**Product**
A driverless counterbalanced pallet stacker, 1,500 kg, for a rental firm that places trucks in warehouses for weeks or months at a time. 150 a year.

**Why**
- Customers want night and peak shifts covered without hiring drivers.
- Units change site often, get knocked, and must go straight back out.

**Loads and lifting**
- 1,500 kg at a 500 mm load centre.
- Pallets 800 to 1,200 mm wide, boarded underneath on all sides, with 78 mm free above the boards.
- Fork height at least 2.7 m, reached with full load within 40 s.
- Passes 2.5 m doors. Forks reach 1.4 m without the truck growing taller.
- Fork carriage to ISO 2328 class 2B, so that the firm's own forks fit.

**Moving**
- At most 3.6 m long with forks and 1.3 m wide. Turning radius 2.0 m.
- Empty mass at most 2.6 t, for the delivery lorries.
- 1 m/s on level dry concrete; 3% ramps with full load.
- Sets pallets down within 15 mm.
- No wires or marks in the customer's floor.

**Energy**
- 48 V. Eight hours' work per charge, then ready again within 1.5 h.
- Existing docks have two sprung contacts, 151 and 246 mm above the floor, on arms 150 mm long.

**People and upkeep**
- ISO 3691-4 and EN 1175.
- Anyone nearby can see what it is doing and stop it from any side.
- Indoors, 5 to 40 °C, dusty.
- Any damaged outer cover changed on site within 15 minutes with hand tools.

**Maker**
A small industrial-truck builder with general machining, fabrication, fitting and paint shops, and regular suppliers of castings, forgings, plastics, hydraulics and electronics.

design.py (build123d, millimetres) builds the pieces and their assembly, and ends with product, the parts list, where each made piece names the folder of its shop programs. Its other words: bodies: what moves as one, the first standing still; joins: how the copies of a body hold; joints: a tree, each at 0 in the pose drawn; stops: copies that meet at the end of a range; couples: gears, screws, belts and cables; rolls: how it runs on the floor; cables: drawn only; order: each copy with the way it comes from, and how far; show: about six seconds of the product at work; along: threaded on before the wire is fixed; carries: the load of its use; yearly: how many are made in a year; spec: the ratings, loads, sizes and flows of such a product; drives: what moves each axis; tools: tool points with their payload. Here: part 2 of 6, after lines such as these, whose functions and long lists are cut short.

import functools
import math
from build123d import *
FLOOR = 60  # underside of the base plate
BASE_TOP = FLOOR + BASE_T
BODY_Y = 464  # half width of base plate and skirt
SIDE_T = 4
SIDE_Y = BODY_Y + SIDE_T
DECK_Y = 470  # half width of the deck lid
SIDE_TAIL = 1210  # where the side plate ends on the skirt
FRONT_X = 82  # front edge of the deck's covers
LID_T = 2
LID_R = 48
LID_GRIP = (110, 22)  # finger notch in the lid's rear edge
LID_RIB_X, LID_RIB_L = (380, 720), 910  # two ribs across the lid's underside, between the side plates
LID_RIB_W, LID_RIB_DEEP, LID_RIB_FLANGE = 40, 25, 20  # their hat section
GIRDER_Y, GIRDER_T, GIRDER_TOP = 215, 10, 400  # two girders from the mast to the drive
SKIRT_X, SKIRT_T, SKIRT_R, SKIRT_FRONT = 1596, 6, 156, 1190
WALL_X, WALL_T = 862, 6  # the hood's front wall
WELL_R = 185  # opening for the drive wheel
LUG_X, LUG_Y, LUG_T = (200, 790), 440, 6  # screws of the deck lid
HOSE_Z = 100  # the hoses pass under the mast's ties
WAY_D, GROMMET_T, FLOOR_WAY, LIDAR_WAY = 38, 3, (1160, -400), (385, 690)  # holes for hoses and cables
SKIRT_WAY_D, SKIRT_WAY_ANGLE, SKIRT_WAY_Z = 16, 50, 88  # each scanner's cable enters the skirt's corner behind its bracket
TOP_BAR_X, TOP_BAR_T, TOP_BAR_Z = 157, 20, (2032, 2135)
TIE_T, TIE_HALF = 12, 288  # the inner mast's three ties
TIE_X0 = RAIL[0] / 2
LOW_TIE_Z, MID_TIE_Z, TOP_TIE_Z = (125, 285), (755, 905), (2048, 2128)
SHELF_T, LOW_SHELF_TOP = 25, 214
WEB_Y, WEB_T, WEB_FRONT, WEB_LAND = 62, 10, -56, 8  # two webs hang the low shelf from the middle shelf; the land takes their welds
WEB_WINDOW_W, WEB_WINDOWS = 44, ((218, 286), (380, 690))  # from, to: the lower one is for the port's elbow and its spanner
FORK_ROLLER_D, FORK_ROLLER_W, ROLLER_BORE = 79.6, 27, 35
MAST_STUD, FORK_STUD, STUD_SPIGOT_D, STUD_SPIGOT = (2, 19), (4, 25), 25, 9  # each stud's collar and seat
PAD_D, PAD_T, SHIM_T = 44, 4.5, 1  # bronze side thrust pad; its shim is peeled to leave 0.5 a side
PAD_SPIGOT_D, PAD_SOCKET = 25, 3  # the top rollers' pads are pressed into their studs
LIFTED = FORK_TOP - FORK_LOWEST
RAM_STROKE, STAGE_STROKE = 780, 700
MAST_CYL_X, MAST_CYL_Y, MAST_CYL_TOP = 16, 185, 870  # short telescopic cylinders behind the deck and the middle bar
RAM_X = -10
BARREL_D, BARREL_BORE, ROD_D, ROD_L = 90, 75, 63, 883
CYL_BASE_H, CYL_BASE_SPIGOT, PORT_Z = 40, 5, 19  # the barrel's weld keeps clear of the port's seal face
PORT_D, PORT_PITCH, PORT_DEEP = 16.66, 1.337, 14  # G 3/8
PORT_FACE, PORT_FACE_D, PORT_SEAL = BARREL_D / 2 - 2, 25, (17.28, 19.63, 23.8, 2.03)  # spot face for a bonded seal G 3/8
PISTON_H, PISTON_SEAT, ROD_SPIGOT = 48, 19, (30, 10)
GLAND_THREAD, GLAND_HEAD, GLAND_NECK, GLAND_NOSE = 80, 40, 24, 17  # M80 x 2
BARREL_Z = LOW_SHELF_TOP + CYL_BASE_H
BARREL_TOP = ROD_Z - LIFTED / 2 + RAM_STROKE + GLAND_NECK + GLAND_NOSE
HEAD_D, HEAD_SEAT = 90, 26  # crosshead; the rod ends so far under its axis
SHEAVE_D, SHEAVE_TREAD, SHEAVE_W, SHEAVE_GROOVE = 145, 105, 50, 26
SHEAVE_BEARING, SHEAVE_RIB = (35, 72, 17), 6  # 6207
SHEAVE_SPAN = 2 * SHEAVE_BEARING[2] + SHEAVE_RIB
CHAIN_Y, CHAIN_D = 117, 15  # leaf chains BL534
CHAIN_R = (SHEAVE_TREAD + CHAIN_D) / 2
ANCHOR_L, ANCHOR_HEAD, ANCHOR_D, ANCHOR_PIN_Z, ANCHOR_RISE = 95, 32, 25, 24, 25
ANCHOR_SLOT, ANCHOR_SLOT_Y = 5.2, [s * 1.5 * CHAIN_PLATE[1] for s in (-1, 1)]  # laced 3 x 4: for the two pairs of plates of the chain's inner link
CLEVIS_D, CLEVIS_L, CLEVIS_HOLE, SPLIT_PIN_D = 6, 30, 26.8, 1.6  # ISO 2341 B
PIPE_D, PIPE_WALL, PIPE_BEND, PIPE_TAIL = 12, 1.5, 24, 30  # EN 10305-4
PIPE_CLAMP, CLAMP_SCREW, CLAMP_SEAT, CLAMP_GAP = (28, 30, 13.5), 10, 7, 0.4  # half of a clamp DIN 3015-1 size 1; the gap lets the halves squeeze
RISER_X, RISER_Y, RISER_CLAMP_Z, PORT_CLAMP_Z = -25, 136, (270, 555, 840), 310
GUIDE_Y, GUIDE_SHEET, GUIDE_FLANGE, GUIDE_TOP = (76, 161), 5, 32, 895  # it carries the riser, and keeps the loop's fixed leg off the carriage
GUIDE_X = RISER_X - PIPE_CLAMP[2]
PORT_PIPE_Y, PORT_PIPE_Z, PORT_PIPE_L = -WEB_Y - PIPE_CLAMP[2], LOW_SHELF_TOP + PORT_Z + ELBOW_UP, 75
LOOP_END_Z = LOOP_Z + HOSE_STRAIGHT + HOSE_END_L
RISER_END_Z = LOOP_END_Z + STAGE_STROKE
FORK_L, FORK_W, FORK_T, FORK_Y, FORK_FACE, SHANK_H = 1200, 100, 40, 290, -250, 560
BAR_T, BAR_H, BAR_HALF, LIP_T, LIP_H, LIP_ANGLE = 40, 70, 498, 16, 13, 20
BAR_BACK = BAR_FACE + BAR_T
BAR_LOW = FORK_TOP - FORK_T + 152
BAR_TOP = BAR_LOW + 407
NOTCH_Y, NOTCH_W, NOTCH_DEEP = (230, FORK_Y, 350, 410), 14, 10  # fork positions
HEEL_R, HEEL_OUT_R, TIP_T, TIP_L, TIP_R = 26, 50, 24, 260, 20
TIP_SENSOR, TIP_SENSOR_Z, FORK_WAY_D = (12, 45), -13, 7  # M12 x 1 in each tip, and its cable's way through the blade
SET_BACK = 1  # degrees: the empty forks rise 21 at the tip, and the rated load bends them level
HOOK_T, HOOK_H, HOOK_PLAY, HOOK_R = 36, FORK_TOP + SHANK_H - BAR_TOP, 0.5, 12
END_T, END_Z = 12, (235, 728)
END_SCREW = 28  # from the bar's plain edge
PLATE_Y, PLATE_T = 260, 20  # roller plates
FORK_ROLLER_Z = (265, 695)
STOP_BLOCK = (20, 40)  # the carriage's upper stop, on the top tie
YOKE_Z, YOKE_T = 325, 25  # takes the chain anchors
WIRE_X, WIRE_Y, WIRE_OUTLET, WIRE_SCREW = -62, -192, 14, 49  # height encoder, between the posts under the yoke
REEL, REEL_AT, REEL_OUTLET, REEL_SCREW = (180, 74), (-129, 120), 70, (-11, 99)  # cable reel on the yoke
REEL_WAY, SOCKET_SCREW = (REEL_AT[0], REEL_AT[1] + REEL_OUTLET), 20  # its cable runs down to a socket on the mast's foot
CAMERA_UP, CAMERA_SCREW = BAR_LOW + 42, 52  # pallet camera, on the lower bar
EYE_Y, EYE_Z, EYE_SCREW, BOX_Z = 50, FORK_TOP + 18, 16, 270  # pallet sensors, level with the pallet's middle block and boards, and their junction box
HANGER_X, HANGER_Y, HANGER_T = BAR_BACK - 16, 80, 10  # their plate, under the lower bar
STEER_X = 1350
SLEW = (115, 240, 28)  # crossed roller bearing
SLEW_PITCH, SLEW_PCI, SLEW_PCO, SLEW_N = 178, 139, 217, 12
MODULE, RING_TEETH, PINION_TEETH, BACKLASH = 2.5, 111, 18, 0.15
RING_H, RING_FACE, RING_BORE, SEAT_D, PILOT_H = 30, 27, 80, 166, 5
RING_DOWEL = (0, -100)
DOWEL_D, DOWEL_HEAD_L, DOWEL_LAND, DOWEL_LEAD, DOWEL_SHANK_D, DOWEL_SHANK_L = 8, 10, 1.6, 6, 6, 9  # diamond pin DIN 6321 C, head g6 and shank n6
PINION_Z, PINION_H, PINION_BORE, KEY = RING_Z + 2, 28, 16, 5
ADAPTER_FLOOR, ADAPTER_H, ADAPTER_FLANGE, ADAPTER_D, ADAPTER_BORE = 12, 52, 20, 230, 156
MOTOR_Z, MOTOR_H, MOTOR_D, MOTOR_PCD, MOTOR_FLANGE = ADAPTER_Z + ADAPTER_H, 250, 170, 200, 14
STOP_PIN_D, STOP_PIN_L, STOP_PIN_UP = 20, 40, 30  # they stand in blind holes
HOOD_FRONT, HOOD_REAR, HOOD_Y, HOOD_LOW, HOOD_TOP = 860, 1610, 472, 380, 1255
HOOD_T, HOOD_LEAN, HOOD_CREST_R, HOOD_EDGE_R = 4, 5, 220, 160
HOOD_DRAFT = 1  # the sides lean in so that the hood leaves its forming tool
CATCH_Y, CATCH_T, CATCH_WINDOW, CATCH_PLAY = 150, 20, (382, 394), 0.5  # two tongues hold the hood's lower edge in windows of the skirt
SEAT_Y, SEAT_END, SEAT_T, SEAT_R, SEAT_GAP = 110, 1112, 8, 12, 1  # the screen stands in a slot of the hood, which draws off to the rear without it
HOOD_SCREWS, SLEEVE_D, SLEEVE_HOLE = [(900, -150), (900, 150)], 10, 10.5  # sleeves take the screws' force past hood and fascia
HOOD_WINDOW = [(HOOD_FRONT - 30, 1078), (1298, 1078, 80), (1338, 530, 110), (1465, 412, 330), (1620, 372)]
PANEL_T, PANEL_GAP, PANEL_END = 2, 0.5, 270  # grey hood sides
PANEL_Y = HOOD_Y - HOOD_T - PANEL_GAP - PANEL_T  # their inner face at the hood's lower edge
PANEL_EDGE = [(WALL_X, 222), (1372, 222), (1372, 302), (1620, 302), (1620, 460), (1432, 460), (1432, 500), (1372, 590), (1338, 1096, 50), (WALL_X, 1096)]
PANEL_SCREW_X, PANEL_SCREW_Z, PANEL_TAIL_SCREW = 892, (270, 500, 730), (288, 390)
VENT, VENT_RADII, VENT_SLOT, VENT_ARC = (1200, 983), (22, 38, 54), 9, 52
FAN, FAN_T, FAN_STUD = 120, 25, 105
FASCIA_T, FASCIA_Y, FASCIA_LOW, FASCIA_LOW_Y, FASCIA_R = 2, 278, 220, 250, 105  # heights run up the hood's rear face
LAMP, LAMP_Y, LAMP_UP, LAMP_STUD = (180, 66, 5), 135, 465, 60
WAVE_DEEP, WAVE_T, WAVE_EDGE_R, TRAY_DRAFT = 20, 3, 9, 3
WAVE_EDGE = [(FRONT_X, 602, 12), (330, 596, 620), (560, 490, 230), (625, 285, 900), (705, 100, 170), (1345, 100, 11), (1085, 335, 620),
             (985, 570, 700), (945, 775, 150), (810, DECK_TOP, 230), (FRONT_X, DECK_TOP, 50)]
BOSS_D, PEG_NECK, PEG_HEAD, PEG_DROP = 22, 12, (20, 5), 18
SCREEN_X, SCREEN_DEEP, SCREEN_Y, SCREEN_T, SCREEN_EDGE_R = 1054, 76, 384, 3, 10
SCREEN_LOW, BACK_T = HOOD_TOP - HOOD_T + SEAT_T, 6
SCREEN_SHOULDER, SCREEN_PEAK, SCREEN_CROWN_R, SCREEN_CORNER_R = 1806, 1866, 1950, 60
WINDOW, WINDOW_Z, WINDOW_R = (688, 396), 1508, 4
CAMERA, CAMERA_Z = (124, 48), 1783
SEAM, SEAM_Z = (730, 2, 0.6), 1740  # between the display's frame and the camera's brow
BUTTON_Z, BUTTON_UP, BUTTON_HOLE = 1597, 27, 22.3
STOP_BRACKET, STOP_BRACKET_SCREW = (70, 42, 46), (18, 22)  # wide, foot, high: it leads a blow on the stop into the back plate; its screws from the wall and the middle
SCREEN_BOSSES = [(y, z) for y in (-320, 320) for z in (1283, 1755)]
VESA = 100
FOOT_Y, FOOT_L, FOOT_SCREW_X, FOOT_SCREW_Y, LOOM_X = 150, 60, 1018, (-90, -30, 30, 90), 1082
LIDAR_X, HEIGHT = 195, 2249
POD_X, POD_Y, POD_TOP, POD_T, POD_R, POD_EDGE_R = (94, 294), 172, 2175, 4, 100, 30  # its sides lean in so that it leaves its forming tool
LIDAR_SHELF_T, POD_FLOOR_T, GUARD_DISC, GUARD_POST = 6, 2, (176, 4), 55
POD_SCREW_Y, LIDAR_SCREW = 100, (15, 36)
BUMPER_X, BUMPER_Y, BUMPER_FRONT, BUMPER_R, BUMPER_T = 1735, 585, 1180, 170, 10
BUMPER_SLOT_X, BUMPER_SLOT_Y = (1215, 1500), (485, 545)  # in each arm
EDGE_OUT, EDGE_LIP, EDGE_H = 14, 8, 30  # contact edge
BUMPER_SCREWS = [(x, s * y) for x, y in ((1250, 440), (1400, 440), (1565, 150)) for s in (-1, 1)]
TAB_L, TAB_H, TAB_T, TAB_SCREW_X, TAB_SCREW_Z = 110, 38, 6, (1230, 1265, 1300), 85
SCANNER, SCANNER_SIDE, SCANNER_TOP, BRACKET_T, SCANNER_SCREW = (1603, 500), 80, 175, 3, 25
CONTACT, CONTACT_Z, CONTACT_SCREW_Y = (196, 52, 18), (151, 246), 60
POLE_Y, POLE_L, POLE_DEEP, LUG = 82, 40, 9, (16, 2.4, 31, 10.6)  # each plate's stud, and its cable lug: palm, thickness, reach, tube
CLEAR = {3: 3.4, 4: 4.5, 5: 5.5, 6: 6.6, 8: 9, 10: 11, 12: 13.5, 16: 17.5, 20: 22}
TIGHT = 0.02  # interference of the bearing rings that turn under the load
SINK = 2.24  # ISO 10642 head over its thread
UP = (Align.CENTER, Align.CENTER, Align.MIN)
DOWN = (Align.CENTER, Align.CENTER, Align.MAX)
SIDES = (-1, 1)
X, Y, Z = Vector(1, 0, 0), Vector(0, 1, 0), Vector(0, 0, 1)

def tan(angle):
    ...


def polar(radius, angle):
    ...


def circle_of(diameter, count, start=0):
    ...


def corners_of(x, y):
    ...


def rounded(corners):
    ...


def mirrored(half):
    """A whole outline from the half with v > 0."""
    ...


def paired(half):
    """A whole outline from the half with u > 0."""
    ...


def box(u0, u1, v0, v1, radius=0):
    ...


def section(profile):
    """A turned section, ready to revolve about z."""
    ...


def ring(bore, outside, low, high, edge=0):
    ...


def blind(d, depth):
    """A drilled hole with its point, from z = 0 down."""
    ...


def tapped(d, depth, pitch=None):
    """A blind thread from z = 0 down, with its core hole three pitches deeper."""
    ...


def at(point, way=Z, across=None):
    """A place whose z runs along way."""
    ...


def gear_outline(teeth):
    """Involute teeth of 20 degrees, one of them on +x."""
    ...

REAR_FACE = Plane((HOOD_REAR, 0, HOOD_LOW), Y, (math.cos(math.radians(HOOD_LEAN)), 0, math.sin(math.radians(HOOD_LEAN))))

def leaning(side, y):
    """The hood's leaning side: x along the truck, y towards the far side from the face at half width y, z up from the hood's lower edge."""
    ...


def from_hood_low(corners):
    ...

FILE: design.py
def make_stop_block():
    with BuildPart() as block:
        extrude(box(TIE_X0 - STOP_BLOCK[0], TIE_X0, TOP_TIE_Z[0], TOP_TIE_Z[0] + STOP_BLOCK[1]), PLATE_T)
    return block.part


def make_low_shelf():
    with BuildPart() as shelf:
        extrude(box(WEB_FRONT + WEB_LAND, TIE_X0, WEB_T - WEB_Y, WEB_Y - WEB_T), SHELF_T)
        with Locations((RAM_X, 0)):
            Hole(CLEAR[12] / 2)
    return shelf.part


def make_shelf_web():
    """With both shelves and both ties, the two webs make one frame round the free-lift cylinder."""
    low = LOW_SHELF_TOP - SHELF_T - 14
    with BuildPart() as web:
        with BuildSketch():
            add(rounded([(TIE_X0, LOW_TIE_Z[0] + 10), (TIE_X0, MID_TIE_Z[1]), (WEB_FRONT, MID_TIE_Z[1]), (WEB_FRONT, low, 10), (0, low, 30), (TIE_X0 - 14, LOW_TIE_Z[0] + 10)]))
            for z0, z1 in WEB_WINDOWS:
                add(box(RAM_X - WEB_WINDOW_W / 2, RAM_X + WEB_WINDOW_W / 2, z0, z1, 18), mode=Mode.SUBTRACT)
        extrude(amount=WEB_T)
        with Locations((RAM_X + CLAMP_SCREW, PORT_CLAMP_Z)):
            Hole(6 / 2)
    return web.part


def make_middle_shelf():
    """It carries the webs, anchors the chains and takes the mast cylinders' push; its arms run on behind the carriage's plates to the rails."""
    nose, arm = WEB_Y + WEB_LAND, MAST_CYL_X - 22
    with BuildPart() as shelf:
        with BuildSketch():
            add(rounded(mirrored([(RAM_X - 70, nose, 16), (arm, nose, 12), (arm, MAST_CYL_Y + 26, 20), (TIE_X0, PLATE_Y - PLATE_T - 4, 12), (TIE_X0, TIE_HALF), (TIE_X0 + TIE_T, TIE_HALF)])))
            with Locations((RAM_X, 0)):
                Circle(BARREL_D / 2 + 1, mode=Mode.SUBTRACT)
        extrude(amount=SHELF_T)
        with Locations(*[(RAM_X + CHAIN_R, s * CHAIN_Y) for s in SIDES]):
            Hole(CLEAR[16] / 2)
        with Locations(*[(MAST_CYL_X, s * MAST_CYL_Y) for s in SIDES]):
            Hole(CLEAR[12] / 2)
    return shelf.part


def stud_profile(collar, seat):
    spigot, end = STUD_SPIGOT_D / 2 - 0.05, collar + seat - 0.2
    return [(0, -STUD_SPIGOT), (spigot, -STUD_SPIGOT, 1), (spigot, 0), (22, 0), (22, collar), (ROLLER_BORE / 2, collar), (ROLLER_BORE / 2, end, 1), (0, end)]


PAD_PROFILE = [(CLEAR[6] / 2, 0), (PAD_D / 2, 0), (PAD_D / 2, PAD_T, 0.5), (SINK * 3 + 0.3, PAD_T), (CLEAR[6] / 2, PAD_T - SINK * 3 - 0.3 + CLEAR[6] / 2)]


def make_roller_stud(size=MAST_STUD):
    with BuildPart() as stud:
        revolve(section(stud_profile(*size)), Axis.Z)
        with Locations((0, 0, sum(size) - 0.2)):
            add(tapped(6, 14), mode=Mode.SUBTRACT)
    return stud.part


def make_carriage_stud():
    """It reaches past the rail's flange, so that the roller bears over its whole width."""
    return make_roller_stud(FORK_STUD)


def make_thrust_pad():
    """It holds the roller on its stud and takes side loads on the channel's web."""
    with BuildPart() as pad:
        revolve(section(PAD_PROFILE), Axis.Z)
    return pad.part


TOP_STUD_L = sum(MAST_STUD) - 0.2
TOP_STUD_PROFILE = [(16 / 2, 0), *stud_profile(*MAST_STUD)[3:-1], (PAD_SPIGOT_D / 2, TOP_STUD_L, 0.3), (PAD_SPIGOT_D / 2, TOP_STUD_L - PAD_SOCKET), (16 / 2, TOP_STUD_L - PAD_SOCKET)]
TOP_PAD_PROFILE = [(CLEAR[16] / 2, -SHIM_T - PAD_SOCKET), (PAD_SPIGOT_D / 2 + 0.02, -SHIM_T - PAD_SOCKET, 0.3), (PAD_SPIGOT_D / 2 + 0.02, 0), (PAD_D / 2, 0), (PAD_D / 2, PAD_T, 0.5), (CLEAR[16] / 2, PAD_T)]


def make_top_stud():
    """It drops in between the tracks with its roller, once the inner mast stands in the posts, and is drawn against the post's web."""
    with BuildPart() as stud:
        revolve(section(TOP_STUD_PROFILE), Axis.Z)
    return stud.part


def make_top_pad():
    """It holds the top roller on its stud and takes side loads on the rail's back."""
    with BuildPart() as pad:
        revolve(section(TOP_PAD_PROFILE), Axis.Z)
    return pad.part


# ================================================================ the free lift's feed
RISER_LEGS = (PIPE_TAIL, RISER_END_Z + PIPE_TAIL - HOSE_Z - PIPE_BEND, PIPE_TAIL)
PORT_PIPE_LEGS = (PORT_PIPE_L, PORT_PIPE_Z + PORT_PIPE_L - LOOP_END_Z)


def make_riser_pipe():
    """It rises along z from the height of the mast's hoses, and turns down again toward the middle."""
    tail, rise, drop = RISER_LEGS
    top = PIPE_BEND + rise
    with BuildPart() as pipe:
        with BuildLine() as way:
            Line((PIPE_BEND + tail, 0, 0), (PIPE_BEND, 0, 0))
            TangentArc((PIPE_BEND, 0, 0), (0, 0, PIPE_BEND), tangent=-X)
            Line((0, 0, PIPE_BEND), (0, 0, top))
            TangentArc((0, 0, top), (0, -2 * PIPE_BEND, top), tangent=Z)
            Line((0, -2 * PIPE_BEND, top), (0, -2 * PIPE_BEND, top - drop))
        with BuildSketch(Plane.YZ.offset(PIPE_BEND + tail)):
            Circle(PIPE_D / 2)
            Circle(PIPE_D / 2 - PIPE_WALL, mode=Mode.SUBTRACT)
        sweep(path=way.line)
    return pipe.part


def make_port_pipe():
    """It lifts the hose's moving end clear of the loop."""
    rise, drop = PORT_PIPE_LEGS
    with BuildPart() as pipe:
        with BuildLine() as way:
            Line((0, 0, 0), (0, 0, rise))
            TangentArc((0, 0, rise), (0, -2 * PIPE_BEND, rise), tangent=Z)
            Line((0, -2 * PIPE_BEND, rise), (0, -2 * PIPE_BEND, rise - drop))
        with BuildSketch():
            Circle(PIPE_D / 2)
            Circle(PIPE_D / 2 - PIPE_WALL, mode=Mode.SUBTRACT)
        sweep(path=way.line)
    return pipe.part


def make_hose_guide():
    (y0, y1), t = GUIDE_Y, GUIDE_SHEET
    front, tip = GUIDE_X - t, GUIDE_X - t + GUIDE_FLANGE
    with BuildPart() as guide:
        with BuildSketch(Plane.XY.offset(BASE_TOP)):
            add(rounded([(front, y0), (front, y1, 2.5 * t), (tip, y1), (tip, y1 - t), (GUIDE_X, y1 - t, 1.5 * t), (GUIDE_X, y0)]))
        extrude(amount=GUIDE_TOP - BASE_TOP)
        with Locations(*[at((GUIDE_X, RISER_Y - CLAMP_SCREW, z), X) for z in RISER_CLAMP_Z]):
            Hole(6 / 2, t)
    return guide.part


# ================================================================ free-lift cylinder, crosshead and chain anchors
BARREL_L = BARREL_TOP - BARREL_Z
LEAD_IN_D, LEAD_IN_ANGLE, LEAD_IN_Z = GLAND_THREAD - 2.2, 15, BARREL_L - GLAND_NECK - 3  # the cone from the thread's core to the bore draws the seal's lip in
BARREL_PROFILE = [(BARREL_BORE / 2, 0), (BARREL_D / 2, 0, 3), (BARREL_D / 2, BARREL_L, 0.5), (GLAND_THREAD / 2, BARREL_L), (GLAND_THREAD / 2, LEAD_IN_Z + 5),
                  (GLAND_THREAD / 2 + 0.2, LEAD_IN_Z + 5), (GLAND_THREAD / 2 + 0.2, LEAD_IN_Z), (LEAD_IN_D / 2, LEAD_IN_Z), (BARREL_BORE / 2, LEAD_IN_Z - (LEAD_IN_D - BARREL_BORE) / 2 / tan(LEAD_IN_ANGLE))]
CYL_BASE_PROFILE = [(0, 0), (BARREL_D / 2, 0, 1), (BARREL_D / 2, CYL_BASE_H, 3), (BARREL_BORE / 2 - 0.1, CYL_BASE_H), (BARREL_BORE / 2 - 0.1, CYL_BASE_H + CYL_BASE_SPIGOT, 1), (0, CYL_BASE_H + CYL_BASE_SPIGOT)]
GUIDE_T, GUIDE_GAP = 1.5, 0.3  # guide rings keep metal off metal
GLAND_LOW, GLAND_BORE, NOSE_R = -GLAND_NECK - GLAND_NOSE, ROD_D / 2 + GUIDE_GAP, BARREL_BORE / 2 - 0.03
SEAL_GROOVE, PISTON_GUIDE, O_RING_SEAT = (30, 11, 22), (BARREL_BORE / 2 - GUIDE_T, 28, 43), (20, 2)  # radius, from, to; radius, depth
ROD_GUIDES = [(ROD_D / 2 + GUIDE_T, z, z + 15) for z in (14, -36)]
WIPER_GROOVE, WIPER_LIP_R = (35.5, 33, 38), 34.25  # ISO 6195 A: the wiper's lip stands out of the open front
RELIEF_R, PISTON_R, BREATHER_Z = GLAND_THREAD / 2 - 1.5, BARREL_BORE / 2 - GUIDE_GAP, 7


def groove(face, radius, start, end):
    """The four corners of a groove in a turned face."""
    return [(face, start), (radius, start), (radius, end), (face, end)]


GLAND_PROFILE = [(GLAND_BORE, GLAND_LOW, 1), (NOSE_R, GLAND_LOW, 1), (NOSE_R, -GLAND_NECK), (GLAND_THREAD / 2, -GLAND_NECK, 1.5), (GLAND_THREAD / 2, -4), (RELIEF_R, -4), (RELIEF_R, 0),
                 (BARREL_D / 2, 0), (BARREL_D / 2, GLAND_HEAD, 4), (WIPER_LIP_R, GLAND_HEAD, 0.3), (WIPER_LIP_R, WIPER_GROOVE[2]), WIPER_GROOVE[::2], WIPER_GROOVE[:2], (GLAND_BORE, WIPER_GROOVE[1]),
                 *[corner for guide in ROD_GUIDES for corner in reversed(groove(GLAND_BORE, *guide))]]
ROD_PROFILE = [(0, -ROD_SPIGOT[1]), (ROD_SPIGOT[0] / 2 - 0.015, -ROD_SPIGOT[1], 1), (ROD_SPIGOT[0] / 2 - 0.015, 0), (ROD_D / 2, 0, 1), (ROD_D / 2, ROD_L, 2), (0, ROD_L)]
PISTON_FLOOR = PISTON_H - ROD_SPIGOT[1] - 0.5
PISTON_PROFILE = [(10, 0), (18, 0), (18, 3), (PISTON_R, 3, 1), *groove(PISTON_R, *SEAL_GROOVE), *groove(PISTON_R, *PISTON_GUIDE), (PISTON_R, PISTON_H, 0.5), (O_RING_SEAT[0], PISTON_H),
                  (O_RING_SEAT[0], PISTON_H - O_RING_SEAT[1]), (ROD_SPIGOT[0] / 2, PISTON_H - O_RING_SEAT[1], 0.5), (ROD_SPIGOT[0] / 2, PISTON_FLOOR), (CLEAR[12] / 2, PISTON_FLOOR), (CLEAR[12] / 2, PISTON_SEAT), (10, PISTON_SEAT)]
JOURNAL_FROM, JOURNAL_R = CHAIN_Y - SHEAVE_SPAN / 2, (SHEAVE_BEARING[0] - 0.015) / 2  # g6: the inner rings stand still under the load, and slide on
SHEAVE_SPACER_PROFILE = ring(SHEAVE_BEARING[0] + 0.2, 44, 0, SHEAVE_RIB)
CLIP_GROOVE = (16.5, JOURNAL_FROM + SHEAVE_SPAN, JOURNAL_FROM + SHEAVE_SPAN + 1.6)  # DIN 471 35
HEAD_HALF = [(HEAD_D / 2, JOURNAL_FROM - 9, 3), (22, JOURNAL_FROM - 9), (22, JOURNAL_FROM), (JOURNAL_R, JOURNAL_FROM), (JOURNAL_R, CLIP_GROOVE[1]), CLIP_GROOVE[:2], CLIP_GROOVE[::2],
             (JOURNAL_R, CLIP_GROOVE[2]), (JOURNAL_R, CLIP_GROOVE[2] + 3.4, 1), (0, CLIP_GROOVE[2] + 3.4)]
HEAD_PROFILE = mirrored(HEAD_HALF)
HEAD_SCREW_SEAT = 29
SHEAVE_BORE_R = (SHEAVE_BEARING[1] - TIGHT) / 2
SHEAVE_PROFILE = mirrored([(SHEAVE_TREAD / 2, SHEAVE_GROOVE / 2), (SHEAVE_D / 2, SHEAVE_GROOVE / 2), (SHEAVE_D / 2, SHEAVE_W / 2, 2), (SHEAVE_BORE_R, SHEAVE_W / 2, 1),
                           (SHEAVE_BORE_R, SHEAVE_RIB / 2), (32, SHEAVE_RIB / 2)])
ANCHOR_PROFILE = [(0, -ANCHOR_L), (8, -ANCHOR_L, 1.5), (8, -4), (6.5, -4), (6.5, 0), (ANCHOR_D / 2, 0), (ANCHOR_D / 2, ANCHOR_HEAD, 1), (0, ANCHOR_HEAD)]
ANCHOR_SLOT_Z = 14


def make_barrel():
    with BuildPart() as barrel:
        revolve(section(BARREL_PROFILE), Axis.Z)
    return barrel.part


def make_cylinder_base():
    with BuildPart() as base:
        revolve(section(CYL_BASE_PROFILE), Axis.Z)
        with Locations(at((0, 0, 0), -Z)):
            add(tapped(12, 19), mode=Mode.SUBTRACT)
        with Locations(at((0, PORT_FACE, PORT_Z), Y)):  # G 3/8 port
            Cylinder(PORT_FACE_D / 2, BARREL_D, align=UP, mode=Mode.SUBTRACT)
            add(tapped(PORT_D, PORT_DEEP + 4, PORT_PITCH), mode=Mode.SUBTRACT)
        with Locations((0, 22, CYL_BASE_H + CYL_BASE_SPIGOT)):
            add(blind(8, 22), mode=Mode.SUBTRACT)
    return base.part


def make_gland():
    with BuildPart() as gland:
        revolve(section(GLAND_PROFILE), Axis.Z)
        with Locations(*[at((s * BARREL_D / 2, 0, 25), s * X) for s in SIDES]):  # for a pin spanner
            add(blind(4, 4), mode=Mode.SUBTRACT)
        with Locations(at((0, BARREL_D / 2, BREATHER_Z), Y)):  # the rod's side breathes through the lower guide ring's gap
            Hole(5 / 2, BARREL_D / 4)
    return gland.part


def make_piston_rod():
    with BuildPart() as rod:
        revolve(section(ROD_PROFILE), Axis.Z)
        with Locations(at((0, 0, -ROD_SPIGOT[1]), -Z), (0, 0, ROD_L)):
            add(tapped(12, 30), mode=Mode.SUBTRACT)
    return rod.part


def make_piston():
    with BuildPart() as piston:
        revolve(section(PISTON_PROFILE), Axis.Z)
    return piston.part


def make_crosshead():
    with BuildPart() as head:
        revolve(section(HEAD_PROFILE), Axis.Z)
        with Locations(at((0, -HEAD_SEAT, 0), -Y)):
            Cylinder(ROD_D / 2 + 0.05, HEAD_D, align=UP, mode=Mode.SUBTRACT)
        with Locations(at((0, HEAD_D / 2, 0), Y)):
            CounterBoreHole(CLEAR[12] / 2, 10, HEAD_D / 2 - HEAD_SCREW_SEAT)
    return head.part


def make_sheave():
    with BuildPart() as sheave:
        revolve(section(SHEAVE_PROFILE), Axis.Z)
    return sheave.part


def make_sheave_spacer():
    with BuildPart() as spacer:
        revolve(section(SHEAVE_SPACER_PROFILE), Axis.Z)
    return spacer.part


def make_chain_anchor():
    with BuildPart() as anchor:
        revolve(section(ANCHOR_PROFILE), Axis.Z)
        with Locations(*[(0, y, ANCHOR_SLOT_Z) for y in ANCHOR_SLOT_Y]):
            Box(2 * ANCHOR_D, ANCHOR_SLOT, ANCHOR_HEAD, align=UP, mode=Mode.SUBTRACT)
        with Locations(at((0, 0, ANCHOR_PIN_Z), Y)):
            Hole(CLEVIS_D / 2)
    return anchor.part


# ================================================================ carriage and forks
LEAN = Pos(BAR_BACK, 0, YOKE_Z + YOKE_T) * Rot(0, SET_BACK, 0) * Pos(-BAR_BACK, 0, -YOKE_Z - YOKE_T)  # hook bars and forks, about the yoke's front edge
LIP_ROOT = LIP_T + LIP_H * tan(LIP_ANGLE)
HOOK_BORE = 22  # room for the latch screw's plain shank


def make_fork():
    """A forged fork arm. The inner corner of its upset heel is at the origin; the blade tapers underneath."""
    with BuildPart() as fork:
        extrude(rounded([(0, 0, HEEL_R), (0, SHANK_H), (FORK_T, SHANK_H), (FORK_T, -FORK_T, HEEL_OUT_R), (TIP_L - FORK_L, -FORK_T), (-FORK_L, -TIP_T), (-FORK_L, 0)]), FORK_W)
        fillet(fork.edges().filter_by(Axis.Y).group_by(Axis.X)[0], TIP_R)
        with Locations(at((-FORK_L, TIP_SENSOR_Z, FORK_W / 2), -X)):
            CounterBoreHole(FORK_WAY_D / 2, TIP_SENSOR[0] / 2, TIP_SENSOR[1] + 2)
    return fork.part


def make_fork_hook():
    """ISO 2328 class 2: it bears on y = 0, and its lip reaches behind the bar's."""
    lip, low = LIP_T + HOOK_PLAY, 1 - LIP_H
    with BuildPart() as hook:
        extrude(rounded([(0, 0), (lip, 0), (lip - low * tan(LIP_ANGLE), low), (HOOK_T, low), (HOOK_T, HOOK_H, HOOK_R), (0, HOOK_H)]), FORK_W / 2, both=True)
        with Locations(at((LIP_T / 2, HOOK_H, 0), Y)):  # latch screw
            Hole(10 / 2)
            add(blind(CLEAR[10], HOOK_BORE), mode=Mode.SUBTRACT)
    return hook.part


def make_hook_bar():
    """Length along x, the fork's face on y = 0, the plain edge on z = 0."""
    with BuildPart() as bar:
        with BuildSketch(Plane.YZ):
            add(rounded([(0, 0), (BAR_T, 0), (BAR_T, BAR_H - LIP_H), (LIP_ROOT, BAR_H - LIP_H), (LIP_T, BAR_H), (0, BAR_H)]))
        extrude(amount=BAR_HALF, both=True)
        with Locations(*[(s * y, 0, BAR_H - NOTCH_DEEP) for s in SIDES for y in NOTCH_Y]):
            Box(NOTCH_W, 2 * BAR_T, BAR_H, align=UP, mode=Mode.SUBTRACT)
        with Locations(*[at((s * BAR_HALF, BAR_T / 2, END_SCREW), s * X) for s in SIDES]):
            add(tapped(12, 22), mode=Mode.SUBTRACT)
        with Locations(*[at((s * CAMERA_SCREW, 0, BAR_LOW + BAR_H - CAMERA_UP), -Y) for s in SIDES]):
            add(tapped(5, 12), mode=Mode.SUBTRACT)
    return bar.part


HANGER_SCREWS = [(s * EYE_Y + k * EYE_SCREW, EYE_Z) for s in SIDES for k in SIDES] + [(s * CAMERA_SCREW, BOX_Z) for s in SIDES]


def make_sensor_plate():
    with BuildPart() as plate:
        with BuildSketch():
            add(rounded(paired([(HANGER_Y, EYE_Z - 17, 8), (HANGER_Y, BAR_LOW + LIP_H)])))
            with Locations((0, BOX_Z)):  # the reel's lead
                Circle(BUTTON_HOLE / 2, mode=Mode.SUBTRACT)
        extrude(amount=HANGER_T)
        with Locations(*HANGER_SCREWS):
            Hole(5 / 2)
    return plate.part


END_SCREW_Z = (BAR_LOW + BAR_H - END_SCREW, BAR_TOP - BAR_H + END_SCREW)


def make_end_post():
    """It keeps the forks on the bars."""
    with BuildPart() as post:
        extrude(box(-BAR_T / 2, BAR_T / 2, *END_Z, 3), END_T)
        with Locations(*[(0, z, END_T) for z in END_SCREW_Z]):
            CounterSinkHole(CLEAR[12] / 2, SINK * 12 / 2, counter_sink_angle=90)
    return post.part


def make_roller_plate():
    """Its foot stops on the mast's foot, its step under the stop block."""
    low, step, high = BASE_TOP + LIFTED, TOP_TIE_Z[0] - 2 * RAM_STROKE + LIFTED, FORK_ROLLER_Z[1] + 50
    back, neck = TIE_X0 - 4, TIE_X0 - STOP_BLOCK[0] - 3
    front = lambda z: BAR_BACK + (z - YOKE_Z - YOKE_T) * tan(SET_BACK)
    with BuildPart() as plate:
        extrude(rounded([(front(BAR_LOW), BAR_LOW), (-90, low, 20), (back, low, 30), (back, step), (neck, step), (neck, high, 25), (front(high), high, 5)]), PLATE_T)
        with Locations(*[(0, z) for z in FORK_ROLLER_Z]):
            Hole(STUD_SPIGOT_D / 2)
    return plate.part


def make_chain_yoke():
    inner, reach = PLATE_Y - PLATE_T, RAM_X - CHAIN_R + 20
    with BuildPart() as yoke:
        extrude(rounded(mirrored([(BAR_BACK, inner), (reach, inner), (reach, CHAIN_Y - 30, 12), (-112, CHAIN_Y - 60, 15)])), YOKE_T)
        with Locations(*[(RAM_X - CHAIN_R, s * CHAIN_Y) for s in SIDES]):
            Hole(CLEAR[16] / 2)
        with Locations((WIRE_X, WIRE_Y)):  # end of the draw wire
            Hole(6 / 2)
        with Locations(REEL_WAY):
            Hole(18 / 2)
        with Locations(*[(REEL_AT[0] + REEL_SCREW[0], REEL_AT[1] + s * REEL_SCREW[1]) for s in SIDES]):
            Hole(5 / 2)
    return yoke.part


# ================================================================ steering
RING_PROFILE = [(RING_BORE / 2, 0, 1), (MODULE * (RING_TEETH + 2) / 2, 0), (MODULE * (RING_TEETH + 2) / 2, RING_FACE), (SEAT_D / 2, RING_FACE), (SEAT_D / 2, RING_H), (SLEW[0] / 2 - 0.02, RING_H),
                (SLEW[0] / 2 - 0.02, RING_H + PILOT_H, 1), (RING_BORE / 2, RING_H + PILOT_H, 1)]
PINION_PROFILE = ring(PINION_BORE, MODULE * (PINION_TEETH + 2), 0, PINION_H)
ADAPTER_PROFILE = [(30, -PILOT_H), (SLEW[0] / 2 - 0.02, -PILOT_H, 1), (SLEW[0] / 2 - 0.02, 0), (SEAT_D / 2 + 2, 0, 2), (SEAT_D / 2 + 2, ADAPTER_H - ADAPTER_FLANGE), (ADAPTER_D / 2, ADAPTER_H - ADAPTER_FLANGE, 1),
                   (ADAPTER_D / 2, ADAPTER_H, 1), (ADAPTER_BORE / 2, ADAPTER_H, 1), (ADAPTER_BORE / 2, ADAPTER_FLOOR), (30, ADAPTER_FLOOR)]
KEYWAY_TO = PINION_BORE / 2 + 2.3  # DIN 6885


def make_ring_gear():
    with BuildPart() as gear:
        revolve(section(RING_PROFILE), Axis.Z)
        extrude(gear_outline(RING_TEETH), RING_H + PILOT_H, dir=Z, mode=Mode.INTERSECT)
        with Locations(*circle_of(SLEW_PCI, SLEW_N)):
            Hole(CLEAR[8] / 2)
        with Locations(RING_DOWEL):
            Hole(DOWEL_SHANK_D / 2)  # H7, for the shank of the DIN 6321 pin
    return gear.part


def make_pinion():
    with BuildPart() as pinion:
        extrude(gear_outline(PINION_TEETH), PINION_H, dir=Z)
        Hole(PINION_BORE / 2)
        extrude(box(0, KEYWAY_TO, -KEY / 2, KEY / 2), PINION_H, mode=Mode.SUBTRACT)
    return pinion.part


def make_steering_stop_pin():
    with BuildPart() as pin:
        Cylinder(STOP_PIN_D / 2, STOP_PIN_L, align=DOWN)
    return pin.part


def make_motor_adapter():
    with BuildPart() as adapter:
        revolve(section(ADAPTER_PROFILE), Axis.Z)
        with Locations(*circle_of(SLEW_PCI, SLEW_N)):
            Hole(CLEAR[8] / 2)
        with Locations(*circle_of(MOTOR_PCD, 4, 45)):
            Hole(10 / 2)
        with Locations(at((ADAPTER_D / 2, 0, ADAPTER_H - ADAPTER_FLANGE / 2), X)):  # the stop screw is also the zero switch's target
            add(tapped(12, 23), mode=Mode.SUBTRACT)
    return adapter.part


# ================================================================ covers
@functools.cache
def hood_body(wall=0.0, past=0.0):
    """The hood's outer body, or the room a wall inside it, which runs past the open bottom and front."""
    rear = lambda z: HOOD_REAR - wall / math.cos(math.radians(HOOD_LEAN)) - (z - HOOD_LOW) * tan(HOOD_LEAN)
    side = lambda z: HOOD_Y - wall - (z - HOOD_LOW) * tan(HOOD_DRAFT)
    low, top, front = HOOD_LOW - past, HOOD_TOP - wall, HOOD_FRONT - past
    with BuildPart() as body:
        extrude(Plane.XZ * rounded([(front, low), (rear(low), low), (rear(top), top, HOOD_CREST_R - wall), (front, top)]), 2 * HOOD_Y, both=True)
        extrude(Plane.YZ * rounded(paired([(side(low - 1), low - 1), (side(top + 1), top + 1)])), 2 * HOOD_REAR, mode=Mode.INTERSECT)
        fillet([e for e in body.edges() if abs(e.center().Y) > HOOD_Y / 2 and e.center().X > front + 1 and e.center().Z > low + 1], HOOD_EDGE_R - wall)
    return body.part


LAMP_HOLES = [(s * LAMP_Y + k * LAMP_STUD, LAMP_UP, 5.5 if k else 8) for s in SIDES for k in (-1, 0, 1)]


def seat_plan(wider=0, front=HOOD_FRONT):
    return rounded(mirrored([(front, SEAT_Y + wider), (SEAT_END + wider, SEAT_Y + wider, SEAT_R + wider)]))


def hood_slot():
    return Pos(0, 0, HOOD_TOP) * seat_plan(SEAT_GAP, HOOD_FRONT - 30)


def hood_window(side):
    """It is routed square to the other side, on which the hood lies."""
    window = rounded(from_hood_low(HOOD_WINDOW + [(HOOD_WINDOW[-1][0], 300), (HOOD_WINDOW[0][0], 300)]))
    return Pos(0, side * HOOD_Y, HOOD_LOW) * Rot(-side * HOOD_DRAFT, 0, 0) * (Plane.XZ * window)

def make_hood():
    with BuildPart() as hood:
        add(hood_body())
        add(hood_body(HOOD_T, 20), mode=Mode.SUBTRACT)
        for s in SIDES:
            extrude(hood_window(s), 200, both=True, mode=Mode.SUBTRACT)
        for y, up, d in LAMP_HOLES:
            with Locations(REAR_FACE * Pos(y, up)):
                Hole(d / 2, 2 * HOOD_T)
        extrude(hood_slot(), 2 * HOOD_T, both=True, mode=Mode.SUBTRACT)
        with Locations(*[(x, y, HOOD_TOP) for x, y in HOOD_SCREWS]):
            Hole(SLEEVE_HOLE / 2, 2 * HOOD_T)
    return hood.part


def make_hood_catch():
    """Its back is bonded to the hood; its tongue slides into the skirt's window, and its shoulder stays clear of the skirt."""
    back = lambda z: (HOOD_REAR - HOOD_T / math.cos(math.radians(HOOD_LEAN)) - (z - HOOD_LOW) * tan(HOOD_LEAN), z)
    low, high, tip, shoulder = CATCH_WINDOW[0] + CATCH_PLAY, CATCH_WINDOW[1] - CATCH_PLAY, SKIRT_X - 26, SKIRT_X + 2 * CATCH_PLAY
    with BuildPart() as catch:
        extrude(rounded([back(low), back(GIRDER_TOP + 80), (tip + 4, GIRDER_TOP + 25, 20), (tip + 4, GIRDER_TOP + 2, 3), (shoulder, GIRDER_TOP + 2, 1.5), (shoulder, high, 1.5),
                         (tip + 10, high), (tip, high - 3, 2), (tip, low + 3, 2), (tip + 10, low)]), CATCH_T)
    return catch.part


def make_fascia():
    """Bent hot over a form, and bonded to the hood."""
    crest = (HOOD_TOP - HOOD_LOW) / math.cos(math.radians(HOOD_LEAN))
    straight = crest - HOOD_CREST_R * tan((90 - HOOD_LEAN) / 2) - 10
    spot = lambda up, out: tuple(REAR_FACE.from_local_coords((0, up, out)))[::2]
    with BuildPart() as fascia:
        with BuildSketch(Plane.XZ):
            add(rounded([(HOOD_FRONT, HOOD_TOP), (*spot(crest, 0), HOOD_CREST_R), spot(straight, 0), spot(straight, FASCIA_T),
                         (*spot(crest + FASCIA_T * tan((90 - HOOD_LEAN) / 2), FASCIA_T), HOOD_CREST_R + FASCIA_T), (HOOD_FRONT, HOOD_TOP + FASCIA_T)]))
        extrude(amount=FASCIA_Y, both=True)
        with BuildSketch(REAR_FACE):
            add(rounded(paired([(FASCIA_LOW_Y, FASCIA_LOW, FASCIA_R), (FASCIA_Y, straight - 100, 900), (FASCIA_Y, straight)])))
            with Locations(*[(s * LAMP_Y, LAMP_UP) for s in SIDES]):
                RectangleRounded(LAMP[0] + 1, LAMP[1] + 1, 12.5, mode=Mode.SUBTRACT)
        extrude(amount=FASCIA_T)
        extrude(hood_slot(), 2 * HOOD_T, both=True, mode=Mode.SUBTRACT)
        with Locations(*[(x, y, HOOD_TOP + FASCIA_T) for x, y in HOOD_SCREWS]):
            Hole(SLEEVE_HOLE / 2, FASCIA_T)
    return fascia.part


def make_screen_seat():
    """It fills the hood's slot, and holds the screen clear of the fascia."""
    with BuildPart() as seat:
        extrude(seat_plan(), SEAT_T)
        with Locations((LOOM_X, 0)):
            Hole(WAY_D / 2)
        with Locations(*[(FOOT_SCREW_X, y) for y in FOOT_SCREW_Y]):
            Hole(CLEAR[6] / 2)
    return seat.part


PANEL_TAIL_PLACES = [leaning(s, PANEL_Y) * at((SKIRT_X + PANEL_T, s * (PANEL_TAIL_SCREW[0] - PANEL_Y), PANEL_TAIL_SCREW[1] - HOOD_LOW), X) for s in SIDES]


def make_far_hood_side():
    """Its inner face lies on y = 0; its tail is rolled round the skirt's corner."""
    end, r = PANEL_END - PANEL_Y, SKIRT_R - PANEL_T
    with BuildPart() as side:
        with BuildSketch():
            add(rounded([(WALL_X, 0), (SKIRT_X, 0, r), (SKIRT_X, end), (SKIRT_X + PANEL_T, end), (SKIRT_X + PANEL_T, PANEL_T, r + PANEL_T), (WALL_X, PANEL_T)]))
        extrude(amount=HOOD_TOP, both=True)
        extrude(Plane.XZ * rounded(from_hood_low(PANEL_EDGE)), HOOD_Y, both=True, mode=Mode.INTERSECT)
        with BuildSketch(Plane.XZ):
            with Locations((VENT[0], VENT[1] - HOOD_LOW)):
                Circle(VENT_SLOT / 2)
                for radius in VENT_RADII:
                    for k in range(4):
                        SlotArc(Edge.make_circle(radius, start_angle=45 + 90 * k - VENT_ARC / 2 + 150 / radius, end_angle=45 + 90 * k + VENT_ARC / 2 - 150 / radius), VENT_SLOT)
                with GridLocations(FAN_STUD, FAN_STUD, 2, 2):
                    Circle(4 / 2)
            with Locations(*[(PANEL_SCREW_X, z - HOOD_LOW) for z in PANEL_SCREW_Z]):
                Circle(CLEAR[5] / 2)
        extrude(amount=-PANEL_T, mode=Mode.SUBTRACT)
        with Locations(at((SKIRT_X + PANEL_T, PANEL_TAIL_SCREW[0] - PANEL_Y, PANEL_TAIL_SCREW[1] - HOOD_LOW), X)):
            Hole(CLEAR[5] / 2, PANEL_T)
    return side.part


def make_near_hood_side():
    with BuildPart() as side:
        add(mirror(make_far_hood_side(), Plane.XZ, mode=Mode.PRIVATE))
    return side.part


def tray_body(corners, deep, edge_r, wall=0.0, past=0.0):
    """A drafted tray on z = 0 with a round edge, or the room a wall inside it, which runs past the rim."""
    rim = rounded(corners).outer_wire()
    inward = wall / math.cos(math.radians(TRAY_DRAFT)) - past * tan(TRAY_DRAFT)
    with BuildPart() as body:
        foot = Face(rim.offset_2d(-inward) if inward else rim).translate((0, 0, -past))
        extrude(foot if foot.normal_at().Z > 0 else -foot, deep - wall + past, taper=TRAY_DRAFT)
        fillet(body.edges().group_by(Axis.Z)[-1], edge_r - wall)
    return body.part


@functools.cache
def make_near_wave_panel():
    with BuildPart() as panel:
        add(tray_body(WAVE_EDGE, WAVE_DEEP, WAVE_EDGE_R))
        add(tray_body(WAVE_EDGE, WAVE_DEEP, WAVE_EDGE_R, WAVE_T, 1), mode=Mode.SUBTRACT)
    return panel.part


def make_far_wave_panel():
    with BuildPart() as panel:
        add(mirror(make_near_wave_panel(), Plane.YZ, mode=Mode.PRIVATE))
    return panel.part


WAVE_Y = DECK_Y + 1
WAVE_BOSS_L, SCREEN_BOSS_L = WAVE_Y - SIDE_Y + WAVE_DEEP - WAVE_T, SCREEN_DEEP - SCREEN_T


def make_panel_boss():
    with BuildPart() as boss:
        Cylinder(BOSS_D / 2, WAVE_BOSS_L, align=UP)
        Hole(6 / 2)
    return boss.part


PEG_UNDER = -SIDE_T - 0.3
PEG_PROFILE = [(0, PEG_UNDER - PEG_HEAD[1]), (PEG_HEAD[0] / 2, PEG_UNDER - PEG_HEAD[1], 1.5), (PEG_HEAD[0] / 2, PEG_UNDER), (PEG_NECK / 2, PEG_UNDER), (PEG_NECK / 2, 0),
               (BOSS_D / 2, 0), (BOSS_D / 2, WAVE_BOSS_L), (0, WAVE_BOSS_L)]


def make_panel_peg():
    with BuildPart() as peg:
        revolve(section(PEG_PROFILE), Axis.Z)
    return peg.part


def make_screen_boss():
    with BuildPart() as boss:
        Cylinder(BOSS_D / 2, SCREEN_BOSS_L, align=UP)
        with Locations(at((0, 0, 0), -Z)):
            add(tapped(6, 20), mode=Mode.SUBTRACT)
    return boss.part


def make_deck_lid():
    x0, x1, low = FRONT_X + 2, WALL_X - 2, -LID_R - 12
    with BuildPart() as lid:
        with BuildSketch(Plane.XZ):
            add(rounded([(x0, low), (x0, 0, LID_R), (x1, 0), (x1, -LID_T), (x0 + LID_T, -LID_T, LID_R - LID_T), (x0 + LID_T, low)]))
        extrude(amount=DECK_Y, both=True)
        with BuildSketch():
            with Locations((x1, 0)):
                RectangleRounded(2 * LID_GRIP[1], LID_GRIP[0], 15)
        extrude(amount=-LID_T, mode=Mode.SUBTRACT)
        with Locations(*[(x, s * LUG_Y) for x in LUG_X for s in SIDES]):
            Hole(CLEAR[6] / 2)
    return lid.part


def make_lid_rib():
    """A hat section of the lid's sheet, open at both ends."""
    t, web, low = LID_T, LID_RIB_W / 2, -LID_RIB_DEEP
    edge = web + LID_RIB_FLANGE
    with BuildPart() as rib:
        with BuildSketch(Plane.XZ):
            add(rounded(paired([(web, low, 2.5 * t), (web, -t, 1.5 * t), (edge, -t), (edge, 0), (web - t, 0, 2.5 * t), (web - t, low + t, 1.5 * t)])))
        extrude(amount=LID_RIB_L / 2, both=True)
    return rib.part


SCREEN_EDGE = [(SCREEN_Y, SCREEN_LOW, 16), (SCREEN_Y, SCREEN_SHOULDER, SCREEN_CORNER_R), (0, SCREEN_PEAK, SCREEN_CROWN_R), (-SCREEN_Y, SCREEN_SHOULDER, SCREEN_CORNER_R), (-SCREEN_Y, SCREEN_LOW, 16)]
BUTTON_SEATS = [at((s * (SCREEN_Y - BUTTON_UP * tan(TRAY_DRAFT)), BUTTON_Z, BUTTON_UP), (s, 0, tan(TRAY_DRAFT))) for s in SIDES]
LOOM_SEAT = at((0, SCREEN_LOW + (LOOM_X - SCREEN_X) * tan(TRAY_DRAFT), LOOM_X - SCREEN_X), -Y)


def make_screen_shell():
    with BuildPart() as shell:
        add(tray_body(SCREEN_EDGE, SCREEN_DEEP, SCREEN_EDGE_R))
        add(tray_body(SCREEN_EDGE, SCREEN_DEEP, SCREEN_EDGE_R, SCREEN_T, 1), mode=Mode.SUBTRACT)
        split(bisect_by=Plane.XY.offset(0.3))  # the bosses bear on the back, and the rim stands clear of it
        with BuildSketch(Plane.XY.offset(SCREEN_DEEP)):
            with Locations((0, WINDOW_Z)):
                RectangleRounded(*WINDOW, WINDOW_R)
            with Locations((0, CAMERA_Z)):
                SlotOverall(*CAMERA)
        extrude(amount=-SCREEN_T, mode=Mode.SUBTRACT)
        with BuildSketch(Plane.XY.offset(SCREEN_DEEP)):
            with Locations((0, SEAM_Z)):
                SlotOverall(*SEAM[:2])
        extrude(amount=-SEAM[2], mode=Mode.SUBTRACT)
        with Locations(*BUTTON_SEATS):
            Hole(BUTTON_HOLE / 2, 2 * SCREEN_T)
        with Locations(LOOM_SEAT):
            Hole(WAY_D / 2, 2 * SCREEN_T)
    return shell.part


STOP_WALL = SCREEN_Y - SCREEN_T / math.cos(math.radians(TRAY_DRAFT))
STOP_BRACKET_HOLES = [(SCREEN_Y - SCREEN_T - STOP_BRACKET_SCREW[0], k * STOP_BRACKET_SCREW[1]) for k in SIDES]
STOP_BRACKET_SCREWS = [(s * y, BUTTON_Z + z) for s in SIDES for y, z in STOP_BRACKET_HOLES]


def make_stop_bracket():
    """Its foot is screwed to the back plate; its leg lies inside the shell's wall, under the stop's nut."""
    (wide, foot, high), t = STOP_BRACKET, BRACKET_T
    tip = Vector(STOP_WALL - high * tan(TRAY_DRAFT), high)
    inner_tip = tip - Vector(polar(t, TRAY_DRAFT))
    with BuildPart() as bracket:
        with BuildSketch(Plane.XZ):
            add(rounded([(STOP_WALL - foot, 0), (STOP_WALL, 0, 2.5 * t), (tip.X, tip.Y), (inner_tip.X, inner_tip.Y),
                         (inner_tip.X + (inner_tip.Y - t) * tan(TRAY_DRAFT), t, 1.5 * t), (STOP_WALL - foot, t)]))
        extrude(amount=wide / 2, both=True)
        with Locations(Pos(0, -BUTTON_Z) * BUTTON_SEATS[1]):
            Hole(BUTTON_HOLE / 2, 2 * (SCREEN_T + t))
        with Locations(*[(x, y, t) for x, y in STOP_BRACKET_HOLES]):
            Hole(4 / 2, t)
    return bracket.part


CAMERA_SCREWS = [(s * 40, CAMERA_Z) for s in SIDES]
VESA_SCREWS = [(y, WINDOW_Z + z) for y, z in corners_of(VESA / 2, VESA / 2)]


def make_screen_back():
    """It carries display, camera, stops and shell; its foot is screwed through the seat to the beam."""
    t, low = BACK_T, SCREEN_LOW
    with BuildPart() as back:
        with BuildSketch():
            add(rounded(SCREEN_EDGE))
            add(box(-FOOT_Y - t, FOOT_Y + t, low - 1, low + 3 * t), mode=Mode.SUBTRACT)
            with Locations(*SCREEN_BOSSES):
                Circle(CLEAR[6] / 2, mode=Mode.SUBTRACT)
            with Locations(*VESA_SCREWS, *CAMERA_SCREWS, *STOP_BRACKET_SCREWS):  # the display's are VESA 100
                Circle(CLEAR[4] / 2, mode=Mode.SUBTRACT)
        extrude(amount=-t)
        with BuildSketch(Plane.YZ):
            add(rounded([(low + 4 * t, 0), (low, 0, 2.5 * t), (low, -FOOT_L), (low + t, -FOOT_L), (low + t, -t, 1.5 * t), (low + 4 * t, -t)]))
        extrude(amount=FOOT_Y, both=True)
        with Locations(*[at((y, low + t, FOOT_SCREW_X - SCREEN_X), Y) for y in FOOT_SCREW_Y]):
            Hole(CLEAR[6] / 2, t)
    return back.part


# ================================================================ lidar pod
def pod_plan(inward):
    x0, x1 = POD_X[0] - LIDAR_X + inward, POD_X[1] - LIDAR_X - inward
    return mirrored([(x0, POD_Y - inward, POD_EDGE_R + 10 - inward), (x1, POD_Y - inward, POD_R - inward)])


POD_LOW = TOP_BAR_Z[0] - POD_FLOOR_T
BAR_IN_POD = TOP_BAR_X + TOP_BAR_T / 2 - LIDAR_X
GUARD_POSTS = corners_of(GUARD_POST, GUARD_POST)
POD_H, POD_EYE, POD_SLOT_R = POD_TOP - POD_LOW, 86, 4
POD_NOTCH = (24, 64)  # for the cables, beside the far slot


def pod_slot(side):
    """The pod drops over the top bar."""
    x0, x1, top = BAR_IN_POD - TOP_BAR_T / 2 - 1.5, BAR_IN_POD + TOP_BAR_T / 2 + 1.5, TOP_BAR_Z[1] - POD_LOW + 2
    front = [(x0, POD_NOTCH[1]), (x0 - POD_NOTCH[0], POD_NOTCH[1], POD_SLOT_R), (x0 - POD_NOTCH[0], -10)] if side > 0 else [(x0, -10)]
    return Pos(0, side * POD_Y) * (Plane.XZ * rounded([(x1, -10), (x1, top, POD_SLOT_R), (x0, top, POD_SLOT_R), *front]))


def make_lidar_pod():
    with BuildPart() as pod:
        add(tray_body(pod_plan(0), POD_H, POD_EDGE_R))
        add(tray_body(pod_plan(0), POD_H, POD_EDGE_R, POD_T, 1), mode=Mode.SUBTRACT)
        for s in SIDES:
            extrude(pod_slot(s), 20, both=True, mode=Mode.SUBTRACT)
        Hole(POD_EYE / 2)
        with Locations(*GUARD_POSTS):
            Hole(CLEAR[6] / 2)
    return pod.part


def make_lidar_shelf():
    with BuildPart() as shelf:
        extrude(rounded(mirrored([(-70, POD_SCREW_Y + 15, 12), (0, POD_SCREW_Y + 15, 20), (70, 72, 15)])), LIDAR_SHELF_T)
        with Locations(*[(BAR_IN_POD, s * POD_SCREW_Y) for s in SIDES]):
            Hole(CLEAR[6] / 2)
        with Locations(*GUARD_POSTS):
            Hole(6 / 2)
        with Locations(*[(LIDAR_SCREW[0], s * LIDAR_SCREW[1]) for s in SIDES]):
            Hole(CLEAR[5] / 2)
    return shelf.part


def make_pod_floor():
    with BuildPart() as floor:
        extrude(rounded(pod_plan(POD_T + 0.6)), POD_FLOOR_T)
        with Locations(*[(BAR_IN_POD, s * POD_SCREW_Y) for s in SIDES]):
            Hole(CLEAR[6] / 2)
        with Locations((3, 0)):
            Hole(BUTTON_HOLE / 2)
    return floor.part


def make_lidar_guard():
    with BuildPart() as guard:
        Cylinder(GUARD_DISC[0] / 2, GUARD_DISC[1], align=UP)
        with Locations(*[(x, y, GUARD_DISC[1]) for x, y in GUARD_POSTS]):
            CounterSinkHole(CLEAR[4] / 2, SINK * 4 / 2, counter_sink_angle=90)
    return guard.part


# ================================================================ bumper, charging plates, electrical panel
def bumper_plan(inward, front=BUMPER_FRONT):
    return rounded(mirrored([(front, BUMPER_Y - inward), (BUMPER_X - inward, BUMPER_Y - inward, BUMPER_R - inward)]))


SCANNER_PLACES = [Pos(SCANNER[0], s * SCANNER[1], FLOOR) * Rot(0, 0, s * 45) for s in SIDES]
SCANNER_HOLES = [(0, s * SCANNER_SCREW) for s in SIDES]


def make_bumper_plate():
    with BuildPart() as plate:
        with BuildSketch():
            add(bumper_plan(EDGE_OUT))
            add(rounded(mirrored([(BUMPER_FRONT - 1, BODY_Y - 44), (STEER_X + WELL_R + 5, BODY_Y - 44, 120)])), mode=Mode.SUBTRACT)
            for s in SIDES:
                add(box(*BUMPER_SLOT_X, *[s * y for y in BUMPER_SLOT_Y], 12), mode=Mode.SUBTRACT)
        extrude(amount=BUMPER_T)
        with Locations(*BUMPER_SCREWS):
            Hole(CLEAR[10] / 2)
        with Locations(*[p * Pos(x, y, -FLOOR) for p in SCANNER_PLACES for x, y in SCANNER_HOLES]):
            Hole(CLEAR[5] / 2)
    return plate.part


def make_bumper_tab():
    with BuildPart() as tab:
        extrude(rounded([(SIDE_TAIL + 2, FLOOR), (SIDE_TAIL + TAB_L, FLOOR), (SIDE_TAIL + TAB_L, FLOOR + TAB_H, 8), (SIDE_TAIL + 2, FLOOR + TAB_H, 8)]), TAB_T)
        with Locations(*[(x, TAB_SCREW_Z) for x in TAB_SCREW_X]):
            Hole(CLEAR[6] / 2)
    return tab.part


def make_scanner_bracket():
    t, half, high = BRACKET_T, SCANNER_SIDE / 2, SCANNER_TOP - FLOOR
    back = -half - 3 * t
    with BuildPart() as bracket:
        with BuildSketch(Plane.XZ):
            add(rounded([(half, 0), (half, t), (back + t, t, 1.5 * t), (back + t, high - t, 1.5 * t), (half - 8, high - t), (half - 8, high), (back, high, 2.5 * t), (back, 0, 2.5 * t)]))
        extrude(amount=half, both=True)
        with Locations(*[(x, y, t) for x, y in SCANNER_HOLES]):
            Hole(CLEAR[5] / 2, t)
        with Locations(at((back, 0, SKIRT_WAY_Z - FLOOR), -X)):  # for the scanner's plug
            Hole(BUTTON_HOLE / 2, t)
    return bracket.part


def make_charging_plate():
    with BuildPart() as plate:
        with BuildSketch():
            RectangleRounded(*CONTACT[:2], 6)
        extrude(amount=CONTACT[2])
        chamfer(plate.edges().group_by(Axis.Z)[-1], 2)
        with Locations(*[at((s * CONTACT_SCREW_Y, 0, 0), -Z) for s in SIDES]):
            add(tapped(6, 10), mode=Mode.SUBTRACT)
        with Locations(at((POLE_Y, 0, 0), -Z)):
            add(tapped(8, POLE_DEEP + 1.5), mode=Mode.SUBTRACT)
    return plate.part
